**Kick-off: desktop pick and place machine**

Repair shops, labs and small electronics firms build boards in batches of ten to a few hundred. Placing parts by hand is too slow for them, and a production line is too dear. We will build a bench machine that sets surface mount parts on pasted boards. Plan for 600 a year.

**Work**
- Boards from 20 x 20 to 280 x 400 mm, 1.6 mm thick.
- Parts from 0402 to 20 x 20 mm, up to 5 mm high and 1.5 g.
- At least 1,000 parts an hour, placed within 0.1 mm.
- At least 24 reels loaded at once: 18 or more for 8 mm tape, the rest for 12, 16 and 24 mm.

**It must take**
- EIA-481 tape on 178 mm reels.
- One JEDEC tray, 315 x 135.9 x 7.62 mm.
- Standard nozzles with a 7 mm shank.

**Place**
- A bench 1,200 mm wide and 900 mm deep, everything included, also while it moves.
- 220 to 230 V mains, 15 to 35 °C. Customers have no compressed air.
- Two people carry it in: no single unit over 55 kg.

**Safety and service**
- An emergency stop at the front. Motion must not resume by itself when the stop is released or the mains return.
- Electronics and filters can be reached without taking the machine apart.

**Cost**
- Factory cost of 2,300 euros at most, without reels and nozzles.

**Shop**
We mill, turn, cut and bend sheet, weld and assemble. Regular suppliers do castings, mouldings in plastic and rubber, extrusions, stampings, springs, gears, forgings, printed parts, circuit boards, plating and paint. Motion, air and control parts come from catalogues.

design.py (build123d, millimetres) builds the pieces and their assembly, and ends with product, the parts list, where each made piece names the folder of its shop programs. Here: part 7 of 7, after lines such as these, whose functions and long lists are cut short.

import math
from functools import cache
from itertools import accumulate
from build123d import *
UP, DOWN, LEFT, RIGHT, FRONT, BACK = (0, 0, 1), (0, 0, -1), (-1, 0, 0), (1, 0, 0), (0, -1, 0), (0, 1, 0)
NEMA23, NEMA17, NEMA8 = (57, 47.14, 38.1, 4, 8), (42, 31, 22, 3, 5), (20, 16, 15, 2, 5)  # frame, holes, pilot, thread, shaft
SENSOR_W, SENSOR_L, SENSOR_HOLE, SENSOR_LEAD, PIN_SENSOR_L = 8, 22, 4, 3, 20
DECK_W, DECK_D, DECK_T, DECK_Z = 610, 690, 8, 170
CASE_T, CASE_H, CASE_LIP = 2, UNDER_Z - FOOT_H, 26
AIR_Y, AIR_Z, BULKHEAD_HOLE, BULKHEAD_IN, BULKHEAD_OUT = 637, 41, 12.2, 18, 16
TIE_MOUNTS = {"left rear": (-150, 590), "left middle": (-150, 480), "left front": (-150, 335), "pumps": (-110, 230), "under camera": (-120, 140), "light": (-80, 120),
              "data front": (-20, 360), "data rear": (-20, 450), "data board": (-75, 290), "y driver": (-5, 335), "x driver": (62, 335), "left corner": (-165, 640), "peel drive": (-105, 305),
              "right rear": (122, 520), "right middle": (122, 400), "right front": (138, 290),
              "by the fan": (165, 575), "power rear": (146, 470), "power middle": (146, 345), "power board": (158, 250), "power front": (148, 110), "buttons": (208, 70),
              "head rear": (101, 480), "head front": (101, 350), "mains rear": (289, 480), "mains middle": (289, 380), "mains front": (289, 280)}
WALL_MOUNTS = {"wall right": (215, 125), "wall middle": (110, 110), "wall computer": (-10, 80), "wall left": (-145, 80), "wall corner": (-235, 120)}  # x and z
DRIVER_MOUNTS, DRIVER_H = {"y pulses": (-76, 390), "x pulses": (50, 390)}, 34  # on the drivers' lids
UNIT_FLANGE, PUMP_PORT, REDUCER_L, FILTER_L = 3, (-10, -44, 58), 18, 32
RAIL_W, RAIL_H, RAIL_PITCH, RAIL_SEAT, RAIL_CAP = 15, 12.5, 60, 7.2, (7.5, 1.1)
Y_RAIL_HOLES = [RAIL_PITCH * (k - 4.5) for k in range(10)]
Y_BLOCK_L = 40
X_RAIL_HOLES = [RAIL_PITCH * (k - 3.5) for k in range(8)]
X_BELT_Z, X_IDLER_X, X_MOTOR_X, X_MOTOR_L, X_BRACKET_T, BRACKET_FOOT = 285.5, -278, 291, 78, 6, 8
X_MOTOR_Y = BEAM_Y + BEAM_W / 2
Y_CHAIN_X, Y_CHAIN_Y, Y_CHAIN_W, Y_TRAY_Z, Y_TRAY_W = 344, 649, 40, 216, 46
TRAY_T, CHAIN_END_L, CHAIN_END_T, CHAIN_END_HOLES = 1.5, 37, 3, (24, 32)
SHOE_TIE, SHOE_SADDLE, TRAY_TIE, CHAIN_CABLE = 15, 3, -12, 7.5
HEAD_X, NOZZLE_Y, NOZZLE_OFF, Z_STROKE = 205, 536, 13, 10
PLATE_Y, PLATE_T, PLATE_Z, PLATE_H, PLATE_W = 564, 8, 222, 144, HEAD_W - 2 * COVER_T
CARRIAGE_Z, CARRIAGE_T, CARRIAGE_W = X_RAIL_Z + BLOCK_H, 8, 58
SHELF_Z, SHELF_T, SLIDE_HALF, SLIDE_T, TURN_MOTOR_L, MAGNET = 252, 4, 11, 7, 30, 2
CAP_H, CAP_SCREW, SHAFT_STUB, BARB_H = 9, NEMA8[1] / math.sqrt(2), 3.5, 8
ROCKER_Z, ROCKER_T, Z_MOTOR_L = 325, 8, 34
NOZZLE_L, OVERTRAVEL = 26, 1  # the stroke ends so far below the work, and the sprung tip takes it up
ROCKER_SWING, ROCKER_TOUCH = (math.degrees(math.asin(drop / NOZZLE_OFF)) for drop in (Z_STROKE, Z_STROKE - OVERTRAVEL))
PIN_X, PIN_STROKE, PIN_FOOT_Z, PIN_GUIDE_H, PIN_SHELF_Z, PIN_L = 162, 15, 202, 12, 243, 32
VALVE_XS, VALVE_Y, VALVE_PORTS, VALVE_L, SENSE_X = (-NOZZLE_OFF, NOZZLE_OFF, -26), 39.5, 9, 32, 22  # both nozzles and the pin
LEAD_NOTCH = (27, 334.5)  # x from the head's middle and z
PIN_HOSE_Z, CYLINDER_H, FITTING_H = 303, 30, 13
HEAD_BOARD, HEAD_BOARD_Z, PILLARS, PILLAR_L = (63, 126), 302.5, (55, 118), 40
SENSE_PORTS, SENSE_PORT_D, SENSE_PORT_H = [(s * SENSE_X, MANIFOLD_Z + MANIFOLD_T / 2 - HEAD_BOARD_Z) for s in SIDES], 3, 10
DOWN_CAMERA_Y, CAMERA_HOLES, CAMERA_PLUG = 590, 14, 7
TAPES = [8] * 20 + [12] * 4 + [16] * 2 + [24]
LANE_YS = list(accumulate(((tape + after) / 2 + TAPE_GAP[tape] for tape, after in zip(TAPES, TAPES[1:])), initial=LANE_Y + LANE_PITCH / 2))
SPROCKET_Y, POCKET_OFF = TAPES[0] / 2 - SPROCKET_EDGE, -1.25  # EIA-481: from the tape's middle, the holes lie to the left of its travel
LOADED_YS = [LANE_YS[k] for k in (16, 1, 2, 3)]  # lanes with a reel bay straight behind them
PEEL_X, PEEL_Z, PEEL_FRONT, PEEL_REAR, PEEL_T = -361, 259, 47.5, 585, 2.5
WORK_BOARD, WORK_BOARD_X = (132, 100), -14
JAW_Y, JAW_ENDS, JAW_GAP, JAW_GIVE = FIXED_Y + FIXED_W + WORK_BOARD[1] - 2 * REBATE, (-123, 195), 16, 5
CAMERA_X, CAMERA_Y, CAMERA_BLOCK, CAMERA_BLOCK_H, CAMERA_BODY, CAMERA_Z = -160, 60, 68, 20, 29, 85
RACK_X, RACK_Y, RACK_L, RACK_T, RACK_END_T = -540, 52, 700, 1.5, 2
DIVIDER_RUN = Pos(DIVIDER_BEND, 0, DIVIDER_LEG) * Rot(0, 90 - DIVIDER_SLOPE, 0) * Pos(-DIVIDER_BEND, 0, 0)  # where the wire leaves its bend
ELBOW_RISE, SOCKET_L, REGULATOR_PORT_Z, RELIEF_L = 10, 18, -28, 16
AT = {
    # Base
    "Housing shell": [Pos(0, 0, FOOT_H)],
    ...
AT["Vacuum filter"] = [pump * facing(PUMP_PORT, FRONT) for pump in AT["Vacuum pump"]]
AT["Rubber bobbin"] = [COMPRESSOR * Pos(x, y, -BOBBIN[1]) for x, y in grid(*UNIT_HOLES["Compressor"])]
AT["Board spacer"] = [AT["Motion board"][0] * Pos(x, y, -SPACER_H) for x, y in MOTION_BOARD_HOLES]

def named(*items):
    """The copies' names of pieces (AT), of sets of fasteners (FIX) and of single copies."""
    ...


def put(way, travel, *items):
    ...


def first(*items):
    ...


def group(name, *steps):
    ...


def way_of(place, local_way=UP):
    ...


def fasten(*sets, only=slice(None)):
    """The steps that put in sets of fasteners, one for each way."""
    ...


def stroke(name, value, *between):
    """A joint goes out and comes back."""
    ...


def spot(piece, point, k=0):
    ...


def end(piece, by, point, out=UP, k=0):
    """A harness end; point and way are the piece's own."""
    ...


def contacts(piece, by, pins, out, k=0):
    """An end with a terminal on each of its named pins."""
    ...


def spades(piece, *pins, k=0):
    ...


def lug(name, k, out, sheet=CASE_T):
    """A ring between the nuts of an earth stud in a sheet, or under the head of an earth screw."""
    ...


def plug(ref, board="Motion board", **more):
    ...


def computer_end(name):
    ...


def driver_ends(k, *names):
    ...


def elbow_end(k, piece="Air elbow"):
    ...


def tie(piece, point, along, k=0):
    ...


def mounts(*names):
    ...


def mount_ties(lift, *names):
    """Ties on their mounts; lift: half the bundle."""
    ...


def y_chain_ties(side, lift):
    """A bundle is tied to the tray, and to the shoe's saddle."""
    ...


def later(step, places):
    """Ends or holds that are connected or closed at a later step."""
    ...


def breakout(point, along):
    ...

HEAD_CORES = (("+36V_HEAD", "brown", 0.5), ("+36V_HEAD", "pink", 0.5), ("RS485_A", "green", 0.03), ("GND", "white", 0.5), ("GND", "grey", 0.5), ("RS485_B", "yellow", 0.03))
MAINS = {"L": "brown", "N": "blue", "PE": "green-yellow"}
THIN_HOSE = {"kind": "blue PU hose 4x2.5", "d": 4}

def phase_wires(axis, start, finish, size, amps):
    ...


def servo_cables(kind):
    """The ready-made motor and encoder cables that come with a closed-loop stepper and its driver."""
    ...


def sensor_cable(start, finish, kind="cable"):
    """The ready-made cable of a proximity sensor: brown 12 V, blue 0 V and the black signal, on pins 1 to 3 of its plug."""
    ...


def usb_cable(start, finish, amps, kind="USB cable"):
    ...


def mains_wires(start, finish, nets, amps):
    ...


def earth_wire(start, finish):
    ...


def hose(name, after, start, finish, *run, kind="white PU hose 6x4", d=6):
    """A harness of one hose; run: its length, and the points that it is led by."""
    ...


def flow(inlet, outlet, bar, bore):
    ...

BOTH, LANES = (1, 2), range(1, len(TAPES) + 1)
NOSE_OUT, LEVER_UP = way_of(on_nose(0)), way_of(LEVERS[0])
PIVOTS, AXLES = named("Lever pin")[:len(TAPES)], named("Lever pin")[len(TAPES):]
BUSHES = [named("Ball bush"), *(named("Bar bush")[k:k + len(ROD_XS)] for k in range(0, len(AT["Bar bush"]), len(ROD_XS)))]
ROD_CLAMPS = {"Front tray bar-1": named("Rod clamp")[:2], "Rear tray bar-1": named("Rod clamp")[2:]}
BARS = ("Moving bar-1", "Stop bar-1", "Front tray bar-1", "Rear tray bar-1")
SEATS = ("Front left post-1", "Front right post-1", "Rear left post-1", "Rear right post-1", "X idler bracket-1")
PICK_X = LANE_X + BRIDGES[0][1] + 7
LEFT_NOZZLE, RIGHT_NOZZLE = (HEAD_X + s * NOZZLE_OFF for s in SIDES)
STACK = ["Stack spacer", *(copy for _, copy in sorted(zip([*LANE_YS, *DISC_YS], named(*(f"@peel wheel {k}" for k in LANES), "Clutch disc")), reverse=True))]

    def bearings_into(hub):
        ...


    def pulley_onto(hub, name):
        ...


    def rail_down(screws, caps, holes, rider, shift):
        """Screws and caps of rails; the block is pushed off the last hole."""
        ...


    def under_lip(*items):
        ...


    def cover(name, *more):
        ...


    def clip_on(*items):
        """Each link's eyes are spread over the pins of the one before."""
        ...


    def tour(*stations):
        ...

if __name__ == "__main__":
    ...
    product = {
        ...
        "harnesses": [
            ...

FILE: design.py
            {"name": "X motor", "after": "Y chain bracket-1",
             "ends": {"motor": end("X motor", "lead", (-20, -NEMA23[0] / 2, 18 - X_MOTOR_L), FRONT), "encoder": end("X motor", "lead", (-20, -NEMA23[0] / 2, 6 - X_MOTOR_L), FRONT),
                      "y home": end("Proximity sensor", "lead", (-SENSOR_HOLE, 0, SENSOR_W / 2), LEFT), "x home": end("Proximity sensor", "lead", (6, 0, SENSOR_W), k=1),
                      **driver_ends(1, "drive", "feedback"), **{ref: plug(ref) for ref in ("J13", "J14")}},
             "holds": {**mount_ties(5.5, "right rear"), **mount_ties(3, "right middle", "right front"), **mount_ties(2, "x sensor"),
                       "in": breakout(spot("Grommet", (6, 0, 12), 1), LEFT), **y_chain_ties(-1, 5),
                       "out": breakout((Y_CHAIN_X - CHAIN_CABLE, X_MOTOR_Y + 20, X_BELT_Z + 31), (0, 1, -0.2))},
             "runs": [["right rear", 150, "drive"], ["right rear", 145, "feedback"], ["right rear", 122, "right middle", 114, "right front", 120, "J13"], ["right front", 105, "J14"],
                      {"via": ["fixed", 149, [Y_CHAIN_X + 10, DECK_D + 20, DECK_Z + 15], "in", 295, "right rear"], "cover": "ties"},
                      ["y home", 150, [DECK_W / 2 + 15, DECK_D + 15, DECK_Z - 15], "in"],
                      {"via": ["fixed", 766, "moving"], "chain": True}, {"via": ["moving", 36, "out"], "cover": "ties"}, ["out", 104, "motor"], ["out", 118, "encoder"],
                      ["out", 116, [X_MOTOR_X, X_MOTOR_Y + 35, X_BELT_Z + 38], "x sensor", 68, "x home"]],
             "cables": [*servo_cables("chain cable"), sensor_cable("y home", "J13"), sensor_cable("x home", "J14", "chain cable")]},
            {"name": "Rack mains", "after": "Air tee-1",
             "ends": {"inlet": spades("Mains inlet", "L", "N", k=1), "earth": spades("Mains inlet", "PE", k=1), "stud": lug("rack studs", 0, BACK, RACK_T),
                      "compressor": contacts("Compressor", "lead", {net: (-51, -15, 53 - 3 * n) for n, net in enumerate(MAINS)}, BACK)},
             "runs": [["inlet", 65, "compressor"], ["compressor", 90, "stud"], ["stud", 55, "earth"]],
             "wires": [*mains_wires("inlet", "compressor", "LN", 0.3), earth_wire("earth.PE", "stud.1"), earth_wire("stud.1", "compressor.PE")]},
            {"name": "Hood earth", "after": "Air tee-1", "ends": {"stud": lug("rack studs", 1, RIGHT, RACK_T), "hood": lug("hood stud", 0, DOWN, RACK_T)},
             "runs": [["stud", 200, "hood"]], "wires": [earth_wire("stud.1", "hood.1")]},
            hose("Gauge hose", "Air elbow-4", elbow_end(2), elbow_end(3), 130),
            hose("Relief hose", "Air tee-1", elbow_end(0, "Air tee"), end("Relief valve", "fitting", (0, 0, -RELIEF_L), DOWN), 115),
            hose("Compressor hose", "Air tee-1", end("Air tee", "fitting", (0, 0, ELBOW_RISE + SOCKET_L)), elbow_end(0), 145),
            hose("Regulator hose", "Air tee-1", elbow_end(1), end("Air bulkhead", "fitting", (0, 0, -BULKHEAD_IN), DOWN, 1), 115),
            hose("Supply hose", "@rack", *(end("Air bulkhead", "fitting", (0, 0, BULKHEAD_OUT), k=k) for k in (1, 0)), 115),
            hose("Pin hose", "Cylinder nut-1", end("Pin cylinder", "fitting", (0, 0, CYLINDER_H)), end("Hose fitting", "fitting", (0, 0, FITTING_H), k=3),
                 110, [PIN_X + 2, NOZZLE_Y + 10, PIN_HOSE_Z - 7], [HEAD_X - PLATE_W / 2 + 2, PLATE_Y + PLATE_T / 2, PIN_HOSE_Z], **THIN_HOSE),
            *(hose(f"Nozzle hose {k + 1}", "Head board-1", *(end("Hose barb", "fitting", (0, 0, BARB_H), k=n) for n in (k, k + 2)), 78, **THIN_HOSE) for k in range(2)),
            *(hose(f"Sensor hose {k + 1}", "Head board-1", end("Hose barb", "fitting", (0, 0, BARB_H), k=k + 4),
                   end("Head board", "fitting", (*port, -SENSE_PORT_H), DOWN), PILLAR_L - SENSE_PORT_H, **THIN_HOSE) for k, port in enumerate(SENSE_PORTS)),
            *({"name": f"Nozzle motor {k}", "after": "Head board-1",
               "ends": {"motor": end("Nozzle motor", "lead", (NEMA8[0] / 2 - 1.5, -4, -TURN_MOTOR_L), DOWN, k - 1), "board": plug(f"J{2 + k}", "Head board")},
               "runs": [["motor", 70, "board"]], "wires": phase_wires(f"TURN{k}", "motor", "board", "AWG28 silicone", 0.6)} for k in BOTH),
            {"name": "Z motor", "after": "Head board-1",
             "ends": {"motor": end("Z motor", "lead", (LEAD_NOTCH[1] - ROCKER_Z, NEMA17[0] / 2, 12 - Z_MOTOR_L), BACK), "board": plug("J2", "Head board")},
             "runs": [{"via": ["motor", 69, "board"], "cover": "sleeve"}], "wires": phase_wires("Z", "motor", "board", "AWG26", 1.3)},
            {"name": "Valves", "after": "Head board-1",
             "ends": {**{f"valve {k}": end("Solenoid valve", "lead", (0, -VALVE_L, 9), FRONT, k - 1) for k in (1, 2, 3)}, "board": plug("J5", "Head board")},
             "runs": [[f"valve {k}", length, "board"] for k, length in enumerate((55, 55, 60), 1)],
             "wires": [[net, f"board.{2 * k - 2 + pin}", f"valve {k}.{pin}", f"AWG28 {colour}", 0.09]
                       for k in (1, 2, 3) for pin, net, colour in ((1, "+12V_HEAD", "red"), (2, f"VALVE{k}", "black"))]},
            {"name": "Pin sensor", "after": "Cylinder nut-1",
             "ends": {"sensor": end("Pin sensor", "lead", (-SENSOR_HOLE, 0, SENSOR_W - SENSOR_LEAD), LEFT), "board": plug("J6", "Head board", fitted_in_place=True)},
             "holds": {"carriage": {"by": "glue", "on": "Head carriage-1", "at": spot("Head carriage", (-CARRIAGE_W / 2 - 2, -38, CARRIAGE_T / 2)), "along": list(UP)}},
             "runs": [{"via": ["sensor", 62, "carriage"], "cover": "sleeve"}, ["carriage", 109, [HEAD_X - LEAD_NOTCH[0] - 2, PLATE_Y + PLATE_T, LEAD_NOTCH[1] - 1], "board"]],
             "cables": [sensor_cable("sensor", "board")]},
            {"name": "Head lines", "after": "Tie mount-1",
             "ends": {"J15": plug("J15"), "port": computer_end("head"), "air": end("Hose reducer", "fitting", (0, 0, REDUCER_L)),
                      **{f"pump {k}": end("Vacuum filter", "fitting", (0, 0, FILTER_L), k=k - 1) for k in BOTH},
                      **later("Head grommet-1", {"head": plug("J1", "Head board", fitted_in_place=True),
                                                 "camera": {**end("Down camera", "JST PH 4", (0, CAMERA_PLUG, 0)), "fitted_in_place": True},
                                                 **{f"valve {k}": end("Hose fitting", "fitting", (0, 0, FITTING_H), k=k - 1) for k in (1, 2, 3)}})},
             "holds": {**mount_ties(6, "wall right"), **mount_ties(4.5, "wall middle", "wall computer", "wall left", "head rear", "head front"),
                       "in": breakout(spot("Grommet", (-6, 0, 0), 1), RIGHT),
                       **later("Head grommet-1", {**y_chain_ties(1, 6), **mount_ties(6, "x motor", "x fixed"),
                                                  "x moving": tie("X chain end", (SHOE_TIE, 0, SHOE_SADDLE - 6), LEFT),
                                                  "grommet": {"by": "Head grommet-1", "at": spot("Head grommet", (0, 0, 0)), "along": list(FRONT)}})},
             "runs": [["J15", 149, spot("Motion board", (65, 45, 50)), "head front", 132, "head rear", 290, "wall right"], ["port", 145, "head rear"],
                      ["air", 145, "wall left"], ["pump 2", 125, "wall left"],
                      ["pump 1", 255, spot("Vacuum pump", (-32, 0, PUMP_PORT[2]), 1), "wall left"], ["wall left", 137, "wall computer", 127, "wall middle", 108, "wall right"],
                      ["wall right", 92, "in"], {"via": ["in", 192, [Y_CHAIN_X + 15, DECK_D + 28, DECK_Z + 20], "fixed"], "cover": "ties"},
                      {"via": ["fixed", 766, "moving"], "chain": True},
                      {"via": ["moving", 145, "x motor", 100, "x fixed"], "cover": "ties"}, {"via": ["x fixed", 705, "x moving"], "chain": True},
                      ["x moving", 96, spot("X chain end", (CHAIN_END_L + 8, -8, -12)), "grommet"], ["grommet", 68, "camera"],
                      ["grommet", 120, [HEAD_X + LEAD_NOTCH[0], PLATE_Y + 3 * PLATE_T, ROCKER_Z + 5], "head"],
                      *(["grommet", length, f"valve {k}"] for k, length in enumerate((54, 49, 63), 1))],
             "cables": [{"kind": "6x0.25 chain cable, twisted pairs", "d": 5.6, "from": "J15", "to": "head",
                         "cores": [[net, str(pin), str(pin), colour, amps] for pin, (net, colour, amps) in enumerate(HEAD_CORES, 1)]},
                        *({**THIN_HOSE, "from": source, "to": f"valve {k}"} for k, source in enumerate(("pump 1", "pump 2", "air"), 1)),
                        usb_cable("port", "camera", 0.3, "USB chain cable")]},
        ],
        "order": [
            # Housing and electrics
            first("Housing shell"), {"put": named("deck nuts")[:4], "path": [[0, 0, -8], [0, 40, 0], [0, 0, 40]]}, *fasten("feet nuts", "flanged units nuts"),
            put(DOWN, 15, "earth studs"),
            group("rear", first("Rear panel"), *fasten("deck nuts", only=slice(4, 8)), *fasten("inlet nuts", "filter hatch nuts")), put(BACK, 60, "@rear"),
            group("left side", first("Left side panel"), *fasten("deck nuts", only=slice(8, 10))), put(LEFT, 60, "@left side"),
            group("right side", first("Right side panel"), *fasten("deck nuts", only=slice(10, 12)), *fasten("hatch nuts")), put(RIGHT, 60, "@right side"),
            put(DOWN, 20, "Foot"), *fasten("feet"), *(under_lip(f"earth studs {nuts}") for nuts in ("washers", "nuts", "lug nuts")),
            {"put": named("Computer"), "path": [[0, -40, 0], [0, 0, 160]]},
            put(UP, 160, "Motor supply", "Logic supply", "Stepper driver", "Vacuum pump", "Board spacer"), *fasten("units", "flanged units", "board spacers"),
            put(BACK, 12, "Vacuum filter"), put(UP, 140, "Motion board"), *fasten("motion board"),
            put(FRONT, 40, "Fan"), put(BACK, 70, "Mains inlet-1"), *fasten("fan", "inlet"),
            put(NOSE_OUT, 20, "Stop legend plate"), put(NOSE_OUT, 60, "Emergency stop switch", "Emergency stop button"), put(NOSE_OUT, 50, "Start switch", "Start button"),
            {"put": named("Switch nut"), "path": [[-45 * v for v in NOSE_OUT], [0, 60, 0], [0, 0, 120]]},
            put(LEFT, 30, "Air bulkhead-1"), put(RIGHT, 25, "Bulkhead nut-1"), put(LEFT, 10, "Grommet-1"), put(RIGHT, 10, "Grommet-2"), put(RIGHT, 25, "Hose reducer"),
            {"put": mounts(*WALL_MOUNTS), "path": [[0, -40, 0], [0, 0, 100]]}, under_lip(*mounts(*TIE_MOUNTS, *DRIVER_MOUNTS)),
            # Deck with what hangs under it
            group("deck", first("Deck"), *fasten("post dowels"), put(UP, 30, *SEATS[:4]), *fasten("posts"),
                  *(step for hub in range(4) for step in bearings_into(hub)), put(DOWN, 30, "Tape chute"), *fasten("chute", "deck earth washers", "deck earth"),
                  group("up camera", first("Camera bracket"), *fasten("camera bracket nuts"), put(BACK, 30, "Up camera"), *fasten("up camera"),
                        put(RIGHT, 10, *mounts("up camera"))),
                  put(DOWN, 30, "@up camera"), *fasten("camera bracket"),
                  put(UP, 30, "Ring light"), put(UP, 30, "Camera window"), put(UP, 30, "Camera block"), *fasten("camera block")),
            {"put": ["@deck"], "path": [[0, 0, 6], [-CASE_LIP - 4, 0, 0], [0, 0, 120]]}, *fasten("deck"),  # the chute goes in under the side's lip
            put(UP, 30, *(f"Tape lane {width}" for width in sorted(set(TAPES)))), put(LEFT, 70, "Tape leaf spring"), *fasten("lanes"),
            # Board clamp
            put(UP, 30, "Fixed bar"), *fasten("fixed bar"), put(UP, 30, "Pocket block"), *fasten("pocket block"),
            put(UP, 10, "Calibration chip"), put(UP, 10, "Chip cover"), *fasten("chip cover"),
            put(UP, 30, "Support arm"),
            *(step for k, (bar, bushes) in enumerate(zip(BARS, BUSHES)) for step in (
                group(f"bar {k}", first(bar), put(BACK if bar == BARS[-1] else FRONT, 25, *bushes), *fasten("jaw stop") * (bar == "Stop bar-1"),
                      *([put(DOWN, 15, *ROD_CLAMPS[bar]), *fasten(bar[:-2].lower())] if bar in ROD_CLAMPS else [])), put(UP, 30, f"@bar {k}"))),
            put(UP, 20, "Clamp spring"), {"put": named("jaw guides"), "path": [[0, 38, 0], [0, 0, 40]]},
            put(UP, 30, "Rod holder"), *fasten("rod holders"), put(BACK, 560, "Clamp rod"), *fasten("rods"),
            *fasten("stop bar"), put(UP, 30, "Support post", "Thumb screw"),
            # Y axis
            put(UP, 60, "Y bar"), *fasten("y bars"),
            *(step for k in BOTH for step in (
                group(f"y guide {k}", first(f"Y rail-{k}", f"Y block-{k}", f"Y block wiper-{2 * k - 1}", f"Y block wiper-{2 * k}"),
                      *fasten("y wipers", only=slice(4 * k - 4, 4 * k)), *fasten("grease plugs", only=slice(k - 1, k))), put(UP, 50, f"@y guide {k}"))),
            *rail_down("y rails", named("Rail cap")[:-len(X_RAIL_HOLES)], Y_RAIL_HOLES, named("Y block", "Y block wiper", "y wipers", *named("grease plugs")[:2]), [0, -Y_BLOCK_L, 0]),
            put(FRONT, 12, *named("Grease nipple")[:2]), put(BACK, 12, *named("Bumper")[:2]), put(FRONT, 12, *named("Bumper")[2:]),
            put(LEFT, 20, "Proximity sensor-1"), *fasten("y sensor"),
            put(RIGHT, 65, "Idler shaft-1"), put(LEFT, 65, "Idler shaft-2"), *fasten("left idler end", "right idler end"), put(RIGHT, 660, "Cross shaft"),
            *(step for hub, name in enumerate(("left idler", "right idler", "left drive", "right drive")) for step in pulley_onto(hub, name)),
            {"put": named("Y belt"), "in_place": "wound"},
            *(step for k, saddle in enumerate(("Left saddle", "Right saddle")) for step in (
                group(saddle.lower(), first(saddle), *fasten("guide pins", only=slice(k, k + 1))), put(UP, 30, f"@{saddle.lower()}"))),
            put(LEFT, 20, "Home flag"), *fasten("saddles", "home flag", "jack nuts"), put(FRONT, 30, "Belt tensioner"), *fasten("jack screws"),
            put(LEFT, 45, *named("Y belt clamp")[::2]), put(RIGHT, 45, *named("Y belt clamp")[1::2]), *fasten("y belt clamps"),
            put(LEFT, 20, "Coupling"),
            group("y motor", first("Y motor bracket"), put(LEFT, 20, "Y motor plate"), *fasten("y motor plate"),
                  put(LEFT, 30, "Y motor", "Y motor shaft"), put(RIGHT, 14, "y motor")),
            put(LEFT, 110, "@y motor"), *fasten("y motor bracket", "coupling"),
            # Peeler
            group("peeler", first("Lever bar"), put(BACK, 40, "Stripper hanger"),
                  *(step for k in reversed(LANES) for step in (
                      group(f"lever unit {k}", first(f"Lever base-{k}"), put(LEVER_UP, 30, f"Lever spring-{k}"), put(LEVER_UP, 30, f"Peel lever-{k}"),
                            put(FRONT, 20, PIVOTS[k - 1]), put(DOWN, 30, f"Pinch wheel-{k}"), put(BACK, 20, AXLES[k - 1])),
                      put(FRONT, round(LANE_YS[k - 1] - PEEL_FRONT) + 10, f"@lever unit {k}"))),
                  *fasten("lever bases"), put(DOWN, 20, "Stripper rod"), *fasten("hanger"),
                  group("clutch stack", first("Peel shaft"), put(BACK, 40, "Peel pulley"), *fasten("peel pulley"),
                        *(group(f"peel wheel {k}", first(f"Peel wheel-{k}"), put(FRONT, 15, f"Peel tyre-{k}")) for k in LANES),
                        *(put(FRONT, 520, copy) for copy in (*STACK, "Clutch spring", "Clutch collar")), *fasten("clutch collar")),
                  put(BACK, 560, "@clutch stack"),
                  group("peel drive", first("Peeler rear plate"), put(BACK, 10, "Peel bearing outer ring-2", "Peel bearing inner ring-2"),
                        put(BACK, 30, "Peel motor", "Peel motor shaft"), *fasten("peel motor"), put(FRONT, 30, "Pulley-7"), *fasten("peel motor pulley")),
                  put(BACK, 40, "@peel drive"), {"put": named("Peel belt"), "in_place": "wound"},  # it is hung on the big pulley before the plate goes on
                  put(FRONT, 40, "Tape rod", "Spool rod"), *fasten("peeler rear bar", "peeler rear rod"),
                  *(put(FRONT, 530, copy) for copy in ("Spool collar-2", *reversed(named("Film spool")), "Spool collar-1")), *fasten("spool collars"),
                  put(FRONT, 20, "Peeler front plate"), put(FRONT, 10, "Peel bearing outer ring-1", "Peel bearing inner ring-1"),
                  *fasten("peeler front bars", "peeler front rods", "peel shaft ends")),
            put(LEFT, 200, "@peeler"), *fasten("peeler front", "peeler rear"),
            # Gantry
            group("beam", first("Beam"), put(BACK, 20, "Proximity sensor-2"), *fasten("x sensor"),
                  put(DOWN, 20, "X chain tray"), *fasten("x tray"), put(UP, 30, "X chain anchor", *mounts("x fixed")), *fasten("x chain", "x chain nuts")),
            put(UP, 100, "@beam"), *fasten("beam"),
            put(UP, 40, "X rail", "X block", "X block wiper"), *fasten("x wipers"),
            *rail_down("x rail", named("Rail cap")[-len(X_RAIL_HOLES):], X_RAIL_HOLES, named("X block", "X block wiper", "x wipers"), [-RAIL_PITCH, 0, 0]),
            put(LEFT, 12, "Grease nipple-3"), *fasten("grease plugs", only=slice(2, 3)),
            group("x idler", first("X idler bracket"), *bearings_into(4), put(BACK, 65, "Idler shaft-3"), *fasten("x idler end"), *pulley_onto(4, "x idler")),
            put(UP, 60, "@x idler"), *fasten("x idler bracket"),
            put(UP, 60, "X motor bracket"), *fasten("x motor bracket"),
            group("x motor", first("X motor", "X motor shaft"), put(FRONT, 30, "Pulley-6"), *fasten("x motor pulley"), put(BACK, 10, *mounts("x motor")),
                  put(LEFT, 10, *mounts("x sensor"))),
            put(BACK, 60, "@x motor"), *fasten("x motor"),
            put(UP, 30, "Buffer"), *fasten("x buffers"),
            # Head
            group("head", first("Head plate"), put(BACK, 20, "Head carriage"), *fasten("head plate"), put(DOWN, 20, "Down camera"), *fasten("down camera", "camera lamp"),
                  put(FRONT, 20, "Z rail"), *fasten("z rails"), put(UP, 45, "Z block"), *fasten("upper z stops", "lower z stops", "spring anchors"),
                  put(BACK, 30, "Z motor", "Z motor shaft"), *fasten("z motor"),
                  group("manifold", first("Valve manifold"), *fasten("gallery plugs"), put(DOWN, 10, "Hose fitting"), put(FRONT, 10, *named("Hose barb")[2:]),
                        put(UP, 10, *named("Face seal")[2:]), put(UP, 20, "Solenoid valve"), *fasten("valves")),
                  put(BACK, 50, "@manifold"), *fasten("manifold"),
                  put(FRONT, 20, "Rocker"), *fasten("rocker"),
                  *(put(FRONT, 10, f"Rocker roller outer ring-{k}", f"Rocker roller inner ring-{k}") for k in BOTH), *fasten("rollers"),
                  *(step for k in BOTH for step in (
                      put(FRONT, 30, f"Nozzle slide-{k}"), *fasten(f"slide {k}", f"slide anchor {k}"), put(FRONT, 10, f"Slide magnet-{k}"),
                      put(UP, 20, f"Nozzle motor-{k}", f"Nozzle motor shaft-{k}"), *fasten(f"nozzle motor {k}"),
                      group(f"cap {k}", first(f"Vacuum cap-{k}"), put(DOWN, 6, f"Shaft seal-{k}"), put(UP, 12, f"Hose barb-{k}")), put(UP, 12, f"@cap {k}"), *fasten(f"vacuum cap {k}"),
                      group(f"holder {k}", first(f"Nozzle holder-{k}"), put(DOWN, 12, f"Nozzle-{k}"), put(LEFT, 6, f"Detent ball-{2 * k - 1}"),
                            put(RIGHT, 6, f"Detent ball-{2 * k}"), put(UP, 22, f"Detent band-{k}"), put(UP, 15, f"Face seal-{k}")),
                      put(DOWN, 15, f"@holder {k}"), *fasten(f"nozzle holder {k}"))),
                  put(FRONT, 40, "Z spring"), put(FRONT, 50, "Board pillar"), put(FRONT, 20, "Head board"), *fasten("head board"),
                  put(LEFT, 20, "Pin bracket"), *fasten("pin bracket"), put(DOWN, 15, "Pin bush"), put(BACK, 12, "Lead bush"), put(UP, 45, "Drag pin"),
                  put(LEFT, 20, "Pin sensor"), {"put": named("pin sensor"), "path": [[0, 0, -13], [-20, 0, 0]]},
                  put(UP, 20, "Pin cylinder", "Pin cylinder rod"), *fasten("pin collar"), put(UP, 35, "Cylinder nut")),
            put(UP, 120, "@head"), *fasten("carriage"),
            {"put": named("X belt"), "in_place": "wound"}, {"put": named("X belt clamp"), "path": [[0, 0, 9], [0, 40, 0]]}, *fasten("x belt clamp"),
            # Chains and covers
            put(RIGHT, 120, "Y chain tray"), *fasten("y tray"), put(UP, 30, "Y chain anchor"), *fasten("y chain", "y chain nuts"), *clip_on("Y chain link", "Y chain end"),
            put(UP, 80, "Y chain bracket"), *fasten("y chain bracket", "y chain end", "y chain end nuts"),
            *clip_on("X chain link", "X chain end"), put(UP, 100, "X chain bracket"), *fasten("x chain bracket", "x chain end", "x chain end nuts"), put(BACK, 10, "Head grommet"),
            cover("idler cover"), put(UP, 80, "@idler cover"), *fasten("idler cover"),
            cover("drive cover"), put(FRONT, 60, "@drive cover"), *fasten("drive cover"),
            cover("head cover", *fasten("head cover rear nuts"), put(BACK, 10, "Head window")), put(UP, 140, "@head cover"), *fasten("head cover side", "head cover rear"),
            # Reel rack
            group("rack", first("Rack floor"), put(DOWN, 15, "rack studs"), put(LEFT, 40, "Rack wall"), put(FRONT, 530, "Mains baffle"), put(FRONT, 490, "Rack partition"),
                  put(FRONT, 30, "Rack front plate"), put(BACK, 30, "Rack rear plate"),
                  {"put": named("rack inlet nuts"), "path": [[0, -10, 0], [30, 0, 0], [0, 0, 140]]},
                  put(UP, 15, "rack studs washers"), *fasten("rack studs nuts", "rack studs lug nuts"), put(BACK, 70, "Mains inlet-2"), *fasten("rack inlet"),
                  put(UP, 150, "Reel rod"), *fasten("reel rods"),
                  *(put(way, 20, f"Rack handle-{k}", f"Rack handle grip-{k}") for k, way in zip(BOTH, (FRONT, BACK))), *fasten("handles"),
                  group("dividers", first("Divider comb"), put(way_of(DIVIDER_RUN, DOWN), 20, "Divider")), put(UP, 80, "@dividers"), *fasten("comb"),
                  put(RIGHT, 30, "Air bulkhead-2"), put(LEFT, 25, "Bulkhead nut-2"),
                  group("compressor", first("Compressor"), put(DOWN, 10, "Rubber bobbin")), put(UP, 180, "@compressor"), *fasten("compressor"), put(BACK, 10, "Air tee"),
                  group("hood", first("Pump hood"), put(BACK, 15, "hood stud"), {"put": named("hood nuts"), "path": [[0, -15, 0], [20, 0, 0], [0, 0, -80]]},
                        *({"put": named(f"hood stud {nuts}"), "path": [[0, -15, 0], [0, 0, -80]]} for nuts in ("washers", "nuts", "lug nuts")),
                        put(UP, 40, "Pressure gauge", "Gauge dial", "Gauge glass"), put(UP, 40, "Relief valve"),
                        put(DOWN, 40, "Gauge nut", "Bulkhead nut-3"),
                        put(DOWN, 45, "Regulator", "Regulator knob"), put(UP, 45, "Regulator nut"),
                        *(put(way_of(place), 7, copy) for place, copy in zip(AT["Air elbow"], named("Air elbow")))),
                  put(UP, 130, "@hood"), *fasten("hood")),
            put(LEFT, 100, "@rack"),
            # Hatches
            group("hatch", first("Service hatch"), put(RIGHT, 15, "hatch stud"), put(LEFT, 15, "hatch stud washers"), *fasten("hatch stud nuts", "hatch stud lug nuts")),
            put(RIGHT, 30, "@hatch"), *fasten("hatch"), put(BACK, 30, "Filter hatch"), *fasten("filter hatch"),
            # The work
            put(UP, 190, "Tape reel"), {"put": named("Carrier tape"), "in_place": "threaded"}, {"put": named("Cover film"), "in_place": "threaded"},
            put(UP, 30, "Work board"), put(UP, 10, "IC tray"),
        ],
        "show": tour(
            (PIN_X, (PICK_X, LOADED_YS[-1] + SPROCKET_Y), 1.1, stroke("drag pin", -PIN_STROKE, {"peel": 35})),
            (LEFT_NOZZLE, (PICK_X + 2, LOADED_YS[-1] + POCKET_OFF), 0.2, stroke("z rocker", -ROCKER_TOUCH)),
            (RIGHT_NOZZLE, (PICK_X + 2, LOADED_YS[2] + POCKET_OFF), 0.3, stroke("z rocker", ROCKER_TOUCH)),
            (LEFT_NOZZLE, (CAMERA_X, CAMERA_Y), 0.4, [{"move": {"nozzle turn 1": 90}, "seconds": 0.2}]),
            (RIGHT_NOZZLE, (CAMERA_X, CAMERA_Y), 0.2, [{"move": {"nozzle turn 2": -180}, "seconds": 0.2}]),
            (LEFT_NOZZLE, (WORK_BOARD_X - 30, JAW_Y - 60), 0.5, stroke("z rocker", -ROCKER_TOUCH)),
            (RIGHT_NOZZLE, (WORK_BOARD_X + 40, JAW_Y - 30), 0.3, stroke("z rocker", ROCKER_TOUCH)),
            (HEAD_X, (HEAD_X, NOZZLE_Y), 1, [{"move": {"nozzle turn 1": 0, "nozzle turn 2": 0}, "seconds": 0.2}]),
        ),
        "spec": {"size": [None, None, 375], "grams": 56000, "volts": 220, "watts": 150, "bar": 4,
                 "flows": [*(flow(spot("Nozzle", (0, 0, 1 - NOZZLE_L), k), spot("Hose barb", (0, 0, BARB_H - 1), k), -0.7, 0.6) for k in range(2)),
                           *(flow(spot("Hose barb", (0, 0, BARB_H - 1), k + 2), spot("Hose fitting", (0, 0, FITTING_H - 1), k), -0.7, 1.2) for k in range(2)),
                           flow(*(spot("Hose fitting", (0, 0, FITTING_H - 1), k) for k in (2, 3)), 4, 1.2)],
                 "mates": [*([f"Tape lane {width}-1", f"tape track {width}"] for width in sorted(set(TAPES))),
                           *([f"Nozzle holder-{k}", "nozzle holder 7"] for k in BOTH), ["Front tray bar-1", "tray bay"]]},
    }
